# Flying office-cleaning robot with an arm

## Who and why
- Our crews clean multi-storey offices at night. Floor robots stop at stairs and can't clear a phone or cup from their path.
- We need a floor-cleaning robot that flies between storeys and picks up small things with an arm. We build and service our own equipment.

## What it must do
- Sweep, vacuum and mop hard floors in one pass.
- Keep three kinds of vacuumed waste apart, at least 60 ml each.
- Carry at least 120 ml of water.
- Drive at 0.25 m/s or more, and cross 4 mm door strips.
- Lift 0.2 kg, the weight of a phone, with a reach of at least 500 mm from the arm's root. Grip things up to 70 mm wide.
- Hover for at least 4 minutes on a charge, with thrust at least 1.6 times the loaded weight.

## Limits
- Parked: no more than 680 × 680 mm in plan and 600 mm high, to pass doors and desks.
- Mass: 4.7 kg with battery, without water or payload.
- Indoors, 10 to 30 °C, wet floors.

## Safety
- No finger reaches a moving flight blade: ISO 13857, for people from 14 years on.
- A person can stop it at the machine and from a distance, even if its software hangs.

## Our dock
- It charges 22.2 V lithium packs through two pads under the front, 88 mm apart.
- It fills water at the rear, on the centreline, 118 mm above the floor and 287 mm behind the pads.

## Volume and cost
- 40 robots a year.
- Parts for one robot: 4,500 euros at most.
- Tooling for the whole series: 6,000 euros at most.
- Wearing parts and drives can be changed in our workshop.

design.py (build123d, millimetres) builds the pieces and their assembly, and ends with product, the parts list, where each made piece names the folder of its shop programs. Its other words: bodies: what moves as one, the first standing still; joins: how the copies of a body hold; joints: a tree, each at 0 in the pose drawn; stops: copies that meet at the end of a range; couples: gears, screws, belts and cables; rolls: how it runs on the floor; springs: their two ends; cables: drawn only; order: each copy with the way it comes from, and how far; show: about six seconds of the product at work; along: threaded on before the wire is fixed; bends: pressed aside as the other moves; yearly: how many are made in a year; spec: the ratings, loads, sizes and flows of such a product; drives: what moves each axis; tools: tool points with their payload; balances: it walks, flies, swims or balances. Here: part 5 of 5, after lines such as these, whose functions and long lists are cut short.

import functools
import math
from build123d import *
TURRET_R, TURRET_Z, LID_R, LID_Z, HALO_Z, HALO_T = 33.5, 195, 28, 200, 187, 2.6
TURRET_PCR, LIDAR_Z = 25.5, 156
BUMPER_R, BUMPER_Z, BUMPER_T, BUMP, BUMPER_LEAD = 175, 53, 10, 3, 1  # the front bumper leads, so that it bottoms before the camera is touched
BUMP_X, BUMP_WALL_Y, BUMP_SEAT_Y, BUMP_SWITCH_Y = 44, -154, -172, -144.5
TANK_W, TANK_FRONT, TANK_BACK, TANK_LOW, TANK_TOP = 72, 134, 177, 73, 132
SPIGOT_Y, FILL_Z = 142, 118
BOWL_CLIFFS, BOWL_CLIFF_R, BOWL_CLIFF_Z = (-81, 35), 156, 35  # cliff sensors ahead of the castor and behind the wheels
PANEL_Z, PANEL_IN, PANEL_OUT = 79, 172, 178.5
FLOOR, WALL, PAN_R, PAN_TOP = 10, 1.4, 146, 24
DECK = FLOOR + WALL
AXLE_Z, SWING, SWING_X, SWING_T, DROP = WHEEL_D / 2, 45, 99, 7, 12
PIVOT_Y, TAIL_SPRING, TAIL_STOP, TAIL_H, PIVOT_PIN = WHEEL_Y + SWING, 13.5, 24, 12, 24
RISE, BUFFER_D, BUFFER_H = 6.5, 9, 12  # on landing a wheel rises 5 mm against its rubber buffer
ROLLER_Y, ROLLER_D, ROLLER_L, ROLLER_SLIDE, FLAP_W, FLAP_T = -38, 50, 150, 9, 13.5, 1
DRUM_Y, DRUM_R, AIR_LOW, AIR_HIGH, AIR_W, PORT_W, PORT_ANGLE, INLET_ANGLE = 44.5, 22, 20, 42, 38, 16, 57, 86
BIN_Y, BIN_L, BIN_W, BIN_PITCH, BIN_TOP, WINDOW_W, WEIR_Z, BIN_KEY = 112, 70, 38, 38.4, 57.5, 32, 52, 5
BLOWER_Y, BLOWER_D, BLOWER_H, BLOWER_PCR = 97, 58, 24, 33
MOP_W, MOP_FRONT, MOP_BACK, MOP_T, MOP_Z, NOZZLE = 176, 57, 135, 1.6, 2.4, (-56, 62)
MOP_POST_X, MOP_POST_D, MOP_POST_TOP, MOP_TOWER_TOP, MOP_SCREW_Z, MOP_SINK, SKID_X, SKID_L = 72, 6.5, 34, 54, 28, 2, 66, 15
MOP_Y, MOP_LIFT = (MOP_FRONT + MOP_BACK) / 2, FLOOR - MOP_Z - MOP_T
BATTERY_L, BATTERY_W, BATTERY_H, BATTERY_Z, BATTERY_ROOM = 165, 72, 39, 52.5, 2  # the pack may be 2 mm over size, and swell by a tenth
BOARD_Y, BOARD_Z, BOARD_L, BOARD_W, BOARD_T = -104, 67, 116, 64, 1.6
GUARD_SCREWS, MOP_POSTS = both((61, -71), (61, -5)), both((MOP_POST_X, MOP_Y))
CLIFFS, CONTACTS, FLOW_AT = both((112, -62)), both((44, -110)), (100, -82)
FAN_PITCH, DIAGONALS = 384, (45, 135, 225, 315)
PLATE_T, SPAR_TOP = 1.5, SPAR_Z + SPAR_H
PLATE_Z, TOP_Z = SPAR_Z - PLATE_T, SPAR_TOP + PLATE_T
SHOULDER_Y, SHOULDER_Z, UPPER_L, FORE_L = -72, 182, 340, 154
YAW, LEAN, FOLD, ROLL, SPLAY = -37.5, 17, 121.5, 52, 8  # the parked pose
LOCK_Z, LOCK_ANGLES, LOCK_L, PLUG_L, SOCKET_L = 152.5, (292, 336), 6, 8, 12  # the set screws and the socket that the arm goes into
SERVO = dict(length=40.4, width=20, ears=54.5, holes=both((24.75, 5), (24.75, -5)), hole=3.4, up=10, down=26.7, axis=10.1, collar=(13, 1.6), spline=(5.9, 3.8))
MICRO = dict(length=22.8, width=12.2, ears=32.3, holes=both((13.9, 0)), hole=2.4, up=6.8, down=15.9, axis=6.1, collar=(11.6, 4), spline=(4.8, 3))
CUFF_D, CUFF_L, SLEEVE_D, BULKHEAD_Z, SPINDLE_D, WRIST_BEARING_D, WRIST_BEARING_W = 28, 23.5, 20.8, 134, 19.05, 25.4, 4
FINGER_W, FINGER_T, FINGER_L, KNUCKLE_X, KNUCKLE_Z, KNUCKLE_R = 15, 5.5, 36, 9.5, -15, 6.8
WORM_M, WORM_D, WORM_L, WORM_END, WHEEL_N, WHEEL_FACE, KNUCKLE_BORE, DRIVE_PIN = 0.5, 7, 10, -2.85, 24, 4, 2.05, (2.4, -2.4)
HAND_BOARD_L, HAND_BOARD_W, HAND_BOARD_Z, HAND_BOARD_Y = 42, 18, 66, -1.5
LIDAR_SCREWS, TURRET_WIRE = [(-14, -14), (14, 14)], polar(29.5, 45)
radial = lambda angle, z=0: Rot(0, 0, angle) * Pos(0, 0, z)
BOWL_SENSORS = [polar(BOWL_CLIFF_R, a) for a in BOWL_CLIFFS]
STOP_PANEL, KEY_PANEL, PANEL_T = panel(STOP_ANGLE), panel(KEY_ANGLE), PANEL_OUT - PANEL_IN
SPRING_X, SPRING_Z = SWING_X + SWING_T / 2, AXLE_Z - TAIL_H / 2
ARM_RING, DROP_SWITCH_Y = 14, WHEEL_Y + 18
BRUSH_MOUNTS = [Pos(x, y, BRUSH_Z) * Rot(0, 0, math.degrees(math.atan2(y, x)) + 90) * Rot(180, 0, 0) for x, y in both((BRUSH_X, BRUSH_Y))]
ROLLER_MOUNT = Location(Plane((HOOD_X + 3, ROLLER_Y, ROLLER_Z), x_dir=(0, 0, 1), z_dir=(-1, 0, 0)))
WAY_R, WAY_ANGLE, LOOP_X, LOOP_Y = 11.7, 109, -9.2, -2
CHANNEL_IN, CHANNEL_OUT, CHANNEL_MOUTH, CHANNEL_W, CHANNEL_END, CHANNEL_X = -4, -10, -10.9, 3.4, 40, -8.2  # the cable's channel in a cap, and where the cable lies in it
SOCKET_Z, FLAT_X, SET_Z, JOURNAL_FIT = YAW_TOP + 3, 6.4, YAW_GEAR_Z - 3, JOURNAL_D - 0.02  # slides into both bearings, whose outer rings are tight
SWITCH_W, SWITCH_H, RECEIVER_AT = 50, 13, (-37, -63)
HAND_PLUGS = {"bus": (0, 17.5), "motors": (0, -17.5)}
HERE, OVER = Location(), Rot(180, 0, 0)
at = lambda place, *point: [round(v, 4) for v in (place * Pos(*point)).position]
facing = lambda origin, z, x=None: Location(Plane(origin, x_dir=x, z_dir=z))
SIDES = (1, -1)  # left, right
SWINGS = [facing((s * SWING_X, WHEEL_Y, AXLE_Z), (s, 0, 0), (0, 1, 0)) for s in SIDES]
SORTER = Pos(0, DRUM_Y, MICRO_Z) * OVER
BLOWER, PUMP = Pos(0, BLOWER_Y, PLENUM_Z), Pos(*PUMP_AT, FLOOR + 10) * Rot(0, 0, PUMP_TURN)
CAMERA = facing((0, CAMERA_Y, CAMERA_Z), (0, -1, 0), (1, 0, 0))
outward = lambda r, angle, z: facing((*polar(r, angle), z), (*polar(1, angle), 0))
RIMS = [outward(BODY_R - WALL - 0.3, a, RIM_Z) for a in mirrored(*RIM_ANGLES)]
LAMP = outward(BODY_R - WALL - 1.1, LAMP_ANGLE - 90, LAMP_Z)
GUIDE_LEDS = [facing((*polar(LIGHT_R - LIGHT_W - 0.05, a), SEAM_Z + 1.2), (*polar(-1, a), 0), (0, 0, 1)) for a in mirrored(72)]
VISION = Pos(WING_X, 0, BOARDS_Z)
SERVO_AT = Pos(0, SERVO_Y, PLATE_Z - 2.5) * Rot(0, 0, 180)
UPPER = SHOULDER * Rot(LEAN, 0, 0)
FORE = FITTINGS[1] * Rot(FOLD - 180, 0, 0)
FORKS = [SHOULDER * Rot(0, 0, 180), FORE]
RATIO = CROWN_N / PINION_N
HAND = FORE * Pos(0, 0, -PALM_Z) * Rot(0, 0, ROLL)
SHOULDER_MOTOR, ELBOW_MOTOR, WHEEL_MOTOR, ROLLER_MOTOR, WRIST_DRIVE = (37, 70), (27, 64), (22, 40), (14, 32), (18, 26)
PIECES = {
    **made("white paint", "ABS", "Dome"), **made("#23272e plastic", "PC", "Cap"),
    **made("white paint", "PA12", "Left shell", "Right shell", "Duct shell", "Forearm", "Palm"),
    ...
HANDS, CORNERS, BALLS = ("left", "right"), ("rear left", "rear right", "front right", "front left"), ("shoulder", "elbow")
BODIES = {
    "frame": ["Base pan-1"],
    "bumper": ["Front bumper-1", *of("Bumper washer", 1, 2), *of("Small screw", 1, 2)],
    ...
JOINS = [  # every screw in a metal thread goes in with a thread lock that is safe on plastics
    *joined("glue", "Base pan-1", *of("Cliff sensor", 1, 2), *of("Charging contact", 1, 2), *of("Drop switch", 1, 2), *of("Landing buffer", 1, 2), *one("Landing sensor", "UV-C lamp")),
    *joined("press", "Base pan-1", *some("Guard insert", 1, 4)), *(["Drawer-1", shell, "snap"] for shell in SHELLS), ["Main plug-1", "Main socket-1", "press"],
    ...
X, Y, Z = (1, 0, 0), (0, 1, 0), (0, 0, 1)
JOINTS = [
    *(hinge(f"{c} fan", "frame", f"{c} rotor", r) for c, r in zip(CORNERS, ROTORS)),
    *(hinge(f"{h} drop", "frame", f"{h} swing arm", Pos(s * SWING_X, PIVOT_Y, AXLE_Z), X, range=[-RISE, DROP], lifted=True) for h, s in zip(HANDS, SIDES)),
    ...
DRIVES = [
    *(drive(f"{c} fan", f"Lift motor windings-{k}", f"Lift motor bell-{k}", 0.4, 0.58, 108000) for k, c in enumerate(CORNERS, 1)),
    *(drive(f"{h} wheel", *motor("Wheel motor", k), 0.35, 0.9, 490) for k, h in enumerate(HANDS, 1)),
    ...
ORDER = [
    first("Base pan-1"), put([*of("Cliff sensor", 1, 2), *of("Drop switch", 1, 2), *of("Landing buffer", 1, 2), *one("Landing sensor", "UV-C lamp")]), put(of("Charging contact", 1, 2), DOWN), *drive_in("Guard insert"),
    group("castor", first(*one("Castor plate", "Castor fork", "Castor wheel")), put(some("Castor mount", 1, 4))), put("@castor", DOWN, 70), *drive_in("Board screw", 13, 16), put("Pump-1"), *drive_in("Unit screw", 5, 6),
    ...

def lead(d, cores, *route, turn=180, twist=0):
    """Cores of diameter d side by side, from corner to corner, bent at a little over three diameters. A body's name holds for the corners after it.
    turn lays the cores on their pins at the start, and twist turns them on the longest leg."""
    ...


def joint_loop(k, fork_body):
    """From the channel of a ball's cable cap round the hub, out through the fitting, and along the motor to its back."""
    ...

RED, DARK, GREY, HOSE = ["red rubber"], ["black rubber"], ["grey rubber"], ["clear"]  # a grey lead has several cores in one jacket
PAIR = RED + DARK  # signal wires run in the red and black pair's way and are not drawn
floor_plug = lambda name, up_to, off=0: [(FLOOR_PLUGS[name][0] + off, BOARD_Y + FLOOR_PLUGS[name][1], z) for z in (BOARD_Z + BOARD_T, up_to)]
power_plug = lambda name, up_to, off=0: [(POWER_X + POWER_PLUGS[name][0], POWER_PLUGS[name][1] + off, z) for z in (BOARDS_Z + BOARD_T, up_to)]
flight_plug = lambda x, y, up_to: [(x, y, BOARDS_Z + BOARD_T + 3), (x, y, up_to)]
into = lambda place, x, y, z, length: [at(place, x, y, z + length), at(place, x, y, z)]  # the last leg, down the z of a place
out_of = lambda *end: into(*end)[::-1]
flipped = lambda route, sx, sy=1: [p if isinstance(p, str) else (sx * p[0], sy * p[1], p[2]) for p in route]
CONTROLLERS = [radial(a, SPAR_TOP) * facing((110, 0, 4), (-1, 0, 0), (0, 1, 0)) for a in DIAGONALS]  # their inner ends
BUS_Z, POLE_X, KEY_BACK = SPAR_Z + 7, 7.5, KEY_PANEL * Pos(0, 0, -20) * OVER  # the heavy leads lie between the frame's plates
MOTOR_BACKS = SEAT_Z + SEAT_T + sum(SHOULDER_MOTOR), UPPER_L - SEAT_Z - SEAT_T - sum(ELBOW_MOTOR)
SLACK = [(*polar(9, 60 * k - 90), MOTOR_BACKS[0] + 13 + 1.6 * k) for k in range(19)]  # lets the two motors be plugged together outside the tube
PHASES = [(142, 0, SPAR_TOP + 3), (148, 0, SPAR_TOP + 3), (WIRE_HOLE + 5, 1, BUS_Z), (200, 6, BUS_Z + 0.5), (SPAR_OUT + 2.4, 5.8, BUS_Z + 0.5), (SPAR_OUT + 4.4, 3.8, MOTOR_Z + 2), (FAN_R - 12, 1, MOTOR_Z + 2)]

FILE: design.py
FRONT_CLIFF, REAR_CLIFF, SIDE_CLIFF = (*(Pos(*p, BOWL_CLIFF_Z) for p in BOWL_SENSORS), Pos(*CLIFFS[0], DECK))
chain = lambda *route: [lead(1.6, GREY, *flipped(route, s)) for s in SIDES]
LEADS = [
    lead(6.5, RED, (BATTERY_L / 2, 28, PANEL_Z), (96, 28, PANEL_Z), *into(KEY_BACK, POLE_X, 0, 0, 26)),  # battery to main plug
    lead(6.5, RED, *out_of(KEY_BACK, -POLE_X, 0, 0, 20), (108, 6, BUS_Z), (SWITCH_W / 2, 6, BUS_Z)),  # main plug to fan switch
    lead(6.5, DARK, (BATTERY_L / 2, -6, 61), (105, -6, 61), (105, -6, BUS_Z), (SWITCH_W / 2, -6, BUS_Z)),
    *(lead(3.5, PAIR, *flipped([(SWITCH_W / 2, 17, BUS_Z), (72, 17, BUS_Z), (110, 57, 110), at(radial(45), 118, -8, SPAR_TOP + 3.5)], s, t), turn=90) for s in SIDES for t in SIDES),  # to the speed controllers
    lead(2.4, PAIR, (-10, SWITCH_W / 2, BUS_Z), (-10, 40, BUS_Z), (-10, 40, 138), *power_plug("battery", 138)[::-1]),  # to the power board
    *(lead(2.2, 3 * DARK, *(at(radial(a), *p) for p in PHASES)) for a in DIAGONALS),
    lead(1.1, PAIR, *floor_plug("arm", 88, -2.5), (0, SHOULDER_Y, 88), "column", (0, SHOULDER_Y, SOCKET_Z - SOCKET_L)),
    lead(1.1, PAIR, "column", at(FORKS[0], -3, LOOP_Y, SOCKET_Z + 1 + PLUG_L - SHOULDER_Z), at(FORKS[0], CHANNEL_X, LOOP_Y, -18.5), *joint_loop(0, "column")),
    lead(1.1, PAIR, "upper arm", *(at(UPPER, *p) for p in [(0, -6, MOTOR_BACKS[0]), *SLACK, (0, -6, MOTOR_BACKS[1])])),
    lead(1.1, PAIR, "forearm", at(FORE, -3, -2.8, -HAND_BOARD_Z + HAND_PLUGS["bus"][1]), at(FORE, -3, -2.4, -38), at(FORE, CHANNEL_X, LOOP_Y, -19), *joint_loop(1, "forearm")),
    lead(0.7, PAIR, "forearm", *(at(FORE, 2, y, z) for y, z in ((HAND_BOARD_Y, -HAND_BOARD_Z + HAND_PLUGS["motors"][1]), (-6.5, -HAND_BOARD_Z + HAND_PLUGS["motors"][1]), (-6.5, sum(WRIST_DRIVE) - BULKHEAD_Z)))),
    lead(0.7, PAIR, "forearm", *(at(FORE, *p) for p in [(-1, HAND_BOARD_Y, -HAND_BOARD_Z + HAND_PLUGS["motors"][1]), (-1, -9.3, -HAND_BOARD_Z + HAND_PLUGS["motors"][1]), (0, -9.2, -BULKHEAD_Z - 1), (0.5, -7.8, -BULKHEAD_Z - 5.5)]),
         "hand", at(HAND, 0, -7.4, 33), at(HAND, 0, -7, 27), at(HAND, 0, -4.5, 22)),
    lead(4, HOSE, *out_of(facing((-TANK_W / 2 - 7, SPIGOT_Y, TANK_LOW + 5), (-1, 0, 0)), 0, 0, 0, 20), (-114, 80, 82), *into(PUMP, 4.5, 0, 46, 17)),  # tank to pump
    lead(4, HOSE, *out_of(PUMP, -4.5, 0, 46, 17), (-94, -14, 86), (-94, 56, 74), *into(HERE, *NOZZLE, DECK + 8, 45)),  # pump to mop
    lead(1.8, PAIR, *power_plug("floor", 134), (-66, -56, 130), (-53, -95, 124), *floor_plug("supply", 89)[:1], turn=90),  # 12 V, floor
    lead(1.8, PAIR, *power_plug("arm", 135), (-84, 10, 139), (-44, -28, 139), (-28, -100, 128), *floor_plug("arm supply", 100)[::-1], turn=90),  # 12 V, arm
    lead(1.8, PAIR, *power_plug("cleaning", 136), (28, -40, 138), *floor_plug("cleaning supply", 132)[::-1], turn=90),  # 12 V, cleaning
    lead(1, PAIR, *out_of(STOP_PANEL * OVER, 0, 0, 26, 10), (90, -30, 96), (66, -26, 100), (40, -25, 100), (40, -25, 124), (20, -8, 135), *power_plug("stop", 134)[::-1]),  # stop button
    lead(1.6, GREY, *out_of(Pos(*RECEIVER_AT, TOP_Z), 0, 0, 6, 13), (-44, -38, 128), *power_plug("remote", 127)[::-1]),  # stop receiver
    lead(1, PAIR, *power_plug("fans", 129), (-12, -33, 126), (-12, -33, BUS_Z), (-12, -SWITCH_W / 2, BUS_Z)),  # enable line of the fan switch
    *(lead(1.2, PAIR, *flipped([*floor_plug("left wheel", 79, -4), (93, -48, 62), (93, -6, 45), (30, 8, 39), f"{HANDS[s < 0]} swing arm", *into(SWINGS[0] * OVER, 0, 0, sum(WHEEL_MOTOR), 9)], s)) for s in SIDES),  # wheel motors
    lead(1.2, PAIR, *floor_plug("roller", 85), (100, -56, 66), (136, -43, 34), *into(ROLLER_MOUNT * OVER, 0, 0, sum(ROLLER_MOTOR), 6)),  # roller motor
    lead(1.2, PAIR, *floor_plug("blower", 88), (88, -46, 86), (88, 44, 86), *into(BLOWER * outward(BLOWER_D / 2, -60, 8), 0, 0, 0, 8)),  # suction motor
    *(lead(1, PAIR, *flipped([*floor_plug("left brush", 81), *into(BRUSH_MOUNTS[0] * OVER, 4.2, 0, 24, 12)], s), turn=270) for s in SIDES),  # side brush motors
    lead(1, PAIR, *floor_plug("pump", 85), (-92, -44, 72), *into(PUMP * facing((0, -8.5, 30), (0, -1, 0)), 0, 0, 0, 5)),  # pump
    lead(1, PAIR, *floor_plug("UV-C", 81), (10, -66, 76), (44, -59, 73), (90, -40, 68), (90, -2, 48), *into(HERE, 40, 0, DECK + 5, 5)),  # UV-C lamp
    lead(0.9, PAIR, *floor_plug("sorter", 84, -1), (4, -64, 82), (40, -62, 82), (87, -42, 72), (87, 44, 70), *into(SORTER * facing((MICRO["axis"], 0, -11), X), 0, 0, 0, 47), turn=0),  # sorter servo
    lead(0.9, PAIR, *floor_plug("yaw", 84, -1), (-17, -66, 84), *into(SERVO_AT * facing((SERVO["axis"], 0, -22), X), 0, 0, 0, 8), turn=0),  # yaw servo
    lead(0.7, PAIR, *floor_plug("lamp", 80), *into(LAMP * OVER, 0, 0, 4, 4)),  # status lamp
    *chain(*floor_plug("left sensors", 81), *into(HERE, BUMP_X - 2, BUMP_SWITCH_Y, BUMPER_Z, 22)),  # a chain of sensors along each side: bumper switch,
    *chain(*out_of(HERE, BUMP_X + 2, BUMP_SWITCH_Y + 1, BUMPER_Z, 8), (34, -141, 60), *into(FRONT_CLIFF, -3, 0, 5, 12)),  # front cliff sensor,
    *chain(*out_of(FRONT_CLIFF, 3, 0, 5, 6), (38, -122, 38), (104, -100, 32), *into(SIDE_CLIFF, -3, 0, 5, 9)),  # side cliff sensor,
    *chain(*out_of(SIDE_CLIFF, 3, 0, 5, 5), *into(RIMS[0] * OVER, 0, -3, 5, 8)),  # front rim sensor,
    *chain(*out_of(RIMS[0] * OVER, 0, 3, 5, 8), (150, -45, 55), (150, 40, 52), *into(REAR_CLIFF, 0, -3, 5, 9)),  # rear cliff sensor,
    *chain(*out_of(REAR_CLIFF, 0, 3, 5, 9), *into(RIMS[1] * OVER, 3, 0, 5, 8)),  # rear rim sensor,
    *(lead(0.9, PAIR, *flipped([*out_of(RIMS[1] * OVER, -3, 0, 5, 5), (86, 110, 58), (83, 56, 42), *into(facing((SPRING_X - 2.5, DROP_SWITCH_Y, DECK + 3), (-1, 0, 0)), 0, 0, 0, 9)], s)) for s in SIDES),  # drop switch
    lead(1.6, RED, *power_plug("charge", 141, 0.85), (36, -44, 141), (60, -96, 126), (65, -106, 60), *into(Pos(*CONTACTS[0], FLOOR), 0, 0, 0, 14)),  # charging contact, plus
    lead(1.6, DARK, *power_plug("charge", 136, -0.85), (-60, -36, 136), (-62, -98, 126), (-65, -106, 60), *into(Pos(*CONTACTS[1], FLOOR), 0, 0, 0, 14)),  # charging contact, minus
    lead(1.6, GREY, *power_plug("link", 132), *flight_plug(-15, 0, 129)[::-1]),  # 5 V, and the two enable lines
    lead(1.2, PAIR, *power_plug("vision", 133), (0, -24, 134), *into(VISION * facing((-15, -35, 5), (-1, 0, 0)), 0, 0, 0, 10), turn=270),  # 5 V
    *(lead(1.2, GREY, *flipped([*flight_plug(6, 15, 131), (24, 49, 126), *into(CONTROLLERS[0], -5, 0, 0, 10)], s, t)) for s in SIDES for t in SIDES),  # DShot
    lead(1.6, GREY, *flight_plug(15, 3, 130), *into(VISION * facing((-15, 35, 5), (-1, 0, 0)), 0, 0, 0, 5)),  # link to the vision computer
    lead(1.6, GREY, *flight_plug(2, -15, 130), (44, -86, 125), *floor_plug("link", 100)[::-1]),  # link to the floor board
    lead(1.2, GREY, *flight_plug(-2, -15, 128), (22, -52, 128), (52, -100, 126), (72, -108, 90), *into(Pos(*FLOW_AT, DECK), 0, 0, 5, 12)),  # landing sensor
    lead(2, GREY, *out_of(VISION * facing((0, -40, 5), (0, -1, 0)), 0, 0, 0, 33), *into(CAMERA * OVER, 0, 0, 19, 6)),  # camera
    lead(0.9, PAIR, *out_of(VISION, -8, 35, BOARD_T + 7, 5), *into(Pos(0, 0, LIDAR_Z) * OVER, 0, 0, 0, 7)),  # LiDAR
    *(lead(1.2, GREY, *flipped([*flight_plug(2, 15, 128), (3, 20, 133), (11, 49, 131), (42, 132, 114), *into(GUIDE_LEDS[0], 0, 0, 3, 4)], s)) for s in SIDES),  # light line
    lead(1.2, GREY, *flight_plug(15, -3, 128), (29, 16, 154), *into(Pos(*TURRET_WIRE, HALO_Z - 4.5) * OVER, 0, 0, 0, 13)),  # turret light
]

product = {
    "name": "Flying cleaning robot with arm",
    "yearly": 40,
    "pieces": PIECES, "bodies": BODIES, "joins": JOINS, "joints": JOINTS, "drives": DRIVES, "order": ORDER, "cables": [core for cores in LEADS for core in cores],
    "balances": True,  # it flies
    "stops": [*({"joint": f"{h} drop", "at": a, "between": [f"Swing arm-{k}", stop]} for k, h in enumerate(HANDS, 1) for a, stop in ((-RISE, f"Landing buffer-{k}"), (DROP, "Base pan-1"))),
              {"joint": "mop", "at": -MOP_SINK, "between": ["Mop carrier-1", "Mop screw-1"]}, {"joint": "mop", "at": MOP_LIFT, "between": ["Mop carrier-1", "Base pan-1"]},
              {"joint": "bumper", "at": 0, "between": ["Bumper washer-1", "Left shell-1"]}, {"joint": "bumper", "at": BUMP, "between": ["Front bumper-1", "Left shell-1"]}],
    "springs": [*({"copy": f"Wheel spring-{k}", "from": ["frame", [s * SPRING_X, PIVOT_Y + TAIL_SPRING, DECK]], "to": [f"{h} swing arm", [s * SPRING_X, PIVOT_Y + TAIL_SPRING, SPRING_Z]]} for k, (h, s) in enumerate(zip(HANDS, SIDES), 1)),
                *({"copy": f"Bumper spring-{k}", "from": ["frame", [s * BUMP_X, BUMP_WALL_Y - 4, BUMPER_Z]], "to": ["bumper", [s * BUMP_X, BUMP_SEAT_Y, BUMPER_Z]]} for k, s in enumerate(SIDES, 1)),
                *({"copy": f"Mop spring-{k}", "from": ["frame", [*p, MOP_TOWER_TOP]], "to": ["mop", [*p, MOP_POST_TOP]]} for k, p in enumerate(MOP_POSTS, 1))],
    "bends": [[f"Landing buffer-{k}", f"Swing arm-{k}"] for k in (1, 2)],
    "couples": [{"follows": "yaw servo", "drive": "yaw", "ratio": -1, "between": ["Servo gear-1", "Column gear-1"]},
                {"follows": "shoulder motor", "drive": "shoulder", "ratio": -RATIO, "between": ["Pinion-1", "Crown gear-1"]},
                {"follows": "elbow motor", "drive": "elbow", "ratio": -RATIO, "between": ["Pinion-2", "Crown gear-2"]},
                *({"follows": f"{h} finger", "drive": "grip", "ratio": 1 / WHEEL_N, "between": [f"Worm wheel-{k}", "Worm-1"]} for k, h in enumerate(HANDS, 1))],
    "rolls": {"along": [0, -1, 0], "wheels": [["left wheel", "Tyre-1"], ["right wheel", "Tyre-2"], ["castor roll", "Castor wheel-1"]]},
    "tools": [{"on": "Palm-1", "at": at(HAND, 0, 0, KNUCKLE_Z - FINGER_L + 10), "payload_kg": 0.2}],
    "show": [
        {"move": {"roll": 250, "left brush": -720, "right brush": 720, "roller": 720, "suction": 1440, "lidar": 720, "sorter": PORT_ANGLE}, "seconds": 1.5, "steady": True},
        {"move": {"yaw": -YAW, "shoulder": 70, "elbow": -FOLD + 62, "wrist": -ROLL, "grip": 50 * WHEEL_N, "lidar": 1440}, "seconds": 1.5},
        {"move": {"grip": -SPLAY * WHEEL_N}, "seconds": 0.5},
        {"move": {"yaw": 80, "shoulder": -5, "elbow": -FOLD + 40, "wrist": -ROLL - 60, "lidar": 2160}, "seconds": 1.3},
        {"move": {"yaw": 0, "shoulder": 0, "elbow": 0, "wrist": 0, "lidar": 2880, **{f"{c} fan": 2160 * (-1) ** k for k, c in enumerate(CORNERS)}}, "seconds": 1.7},
    ],
    "spec": {"grams": 4700, "volts": 22.2,
             "flows": [{"of": "air", "in": [0, ROLLER_Y + 17, DECK + 2], "out": [-k * BIN_PITCH, BIN_Y, BIN_TOP - 5], "open": {"sorter": k * PORT_ANGLE}, "bore": 10} for k in (-1, 0, 1)]},
}
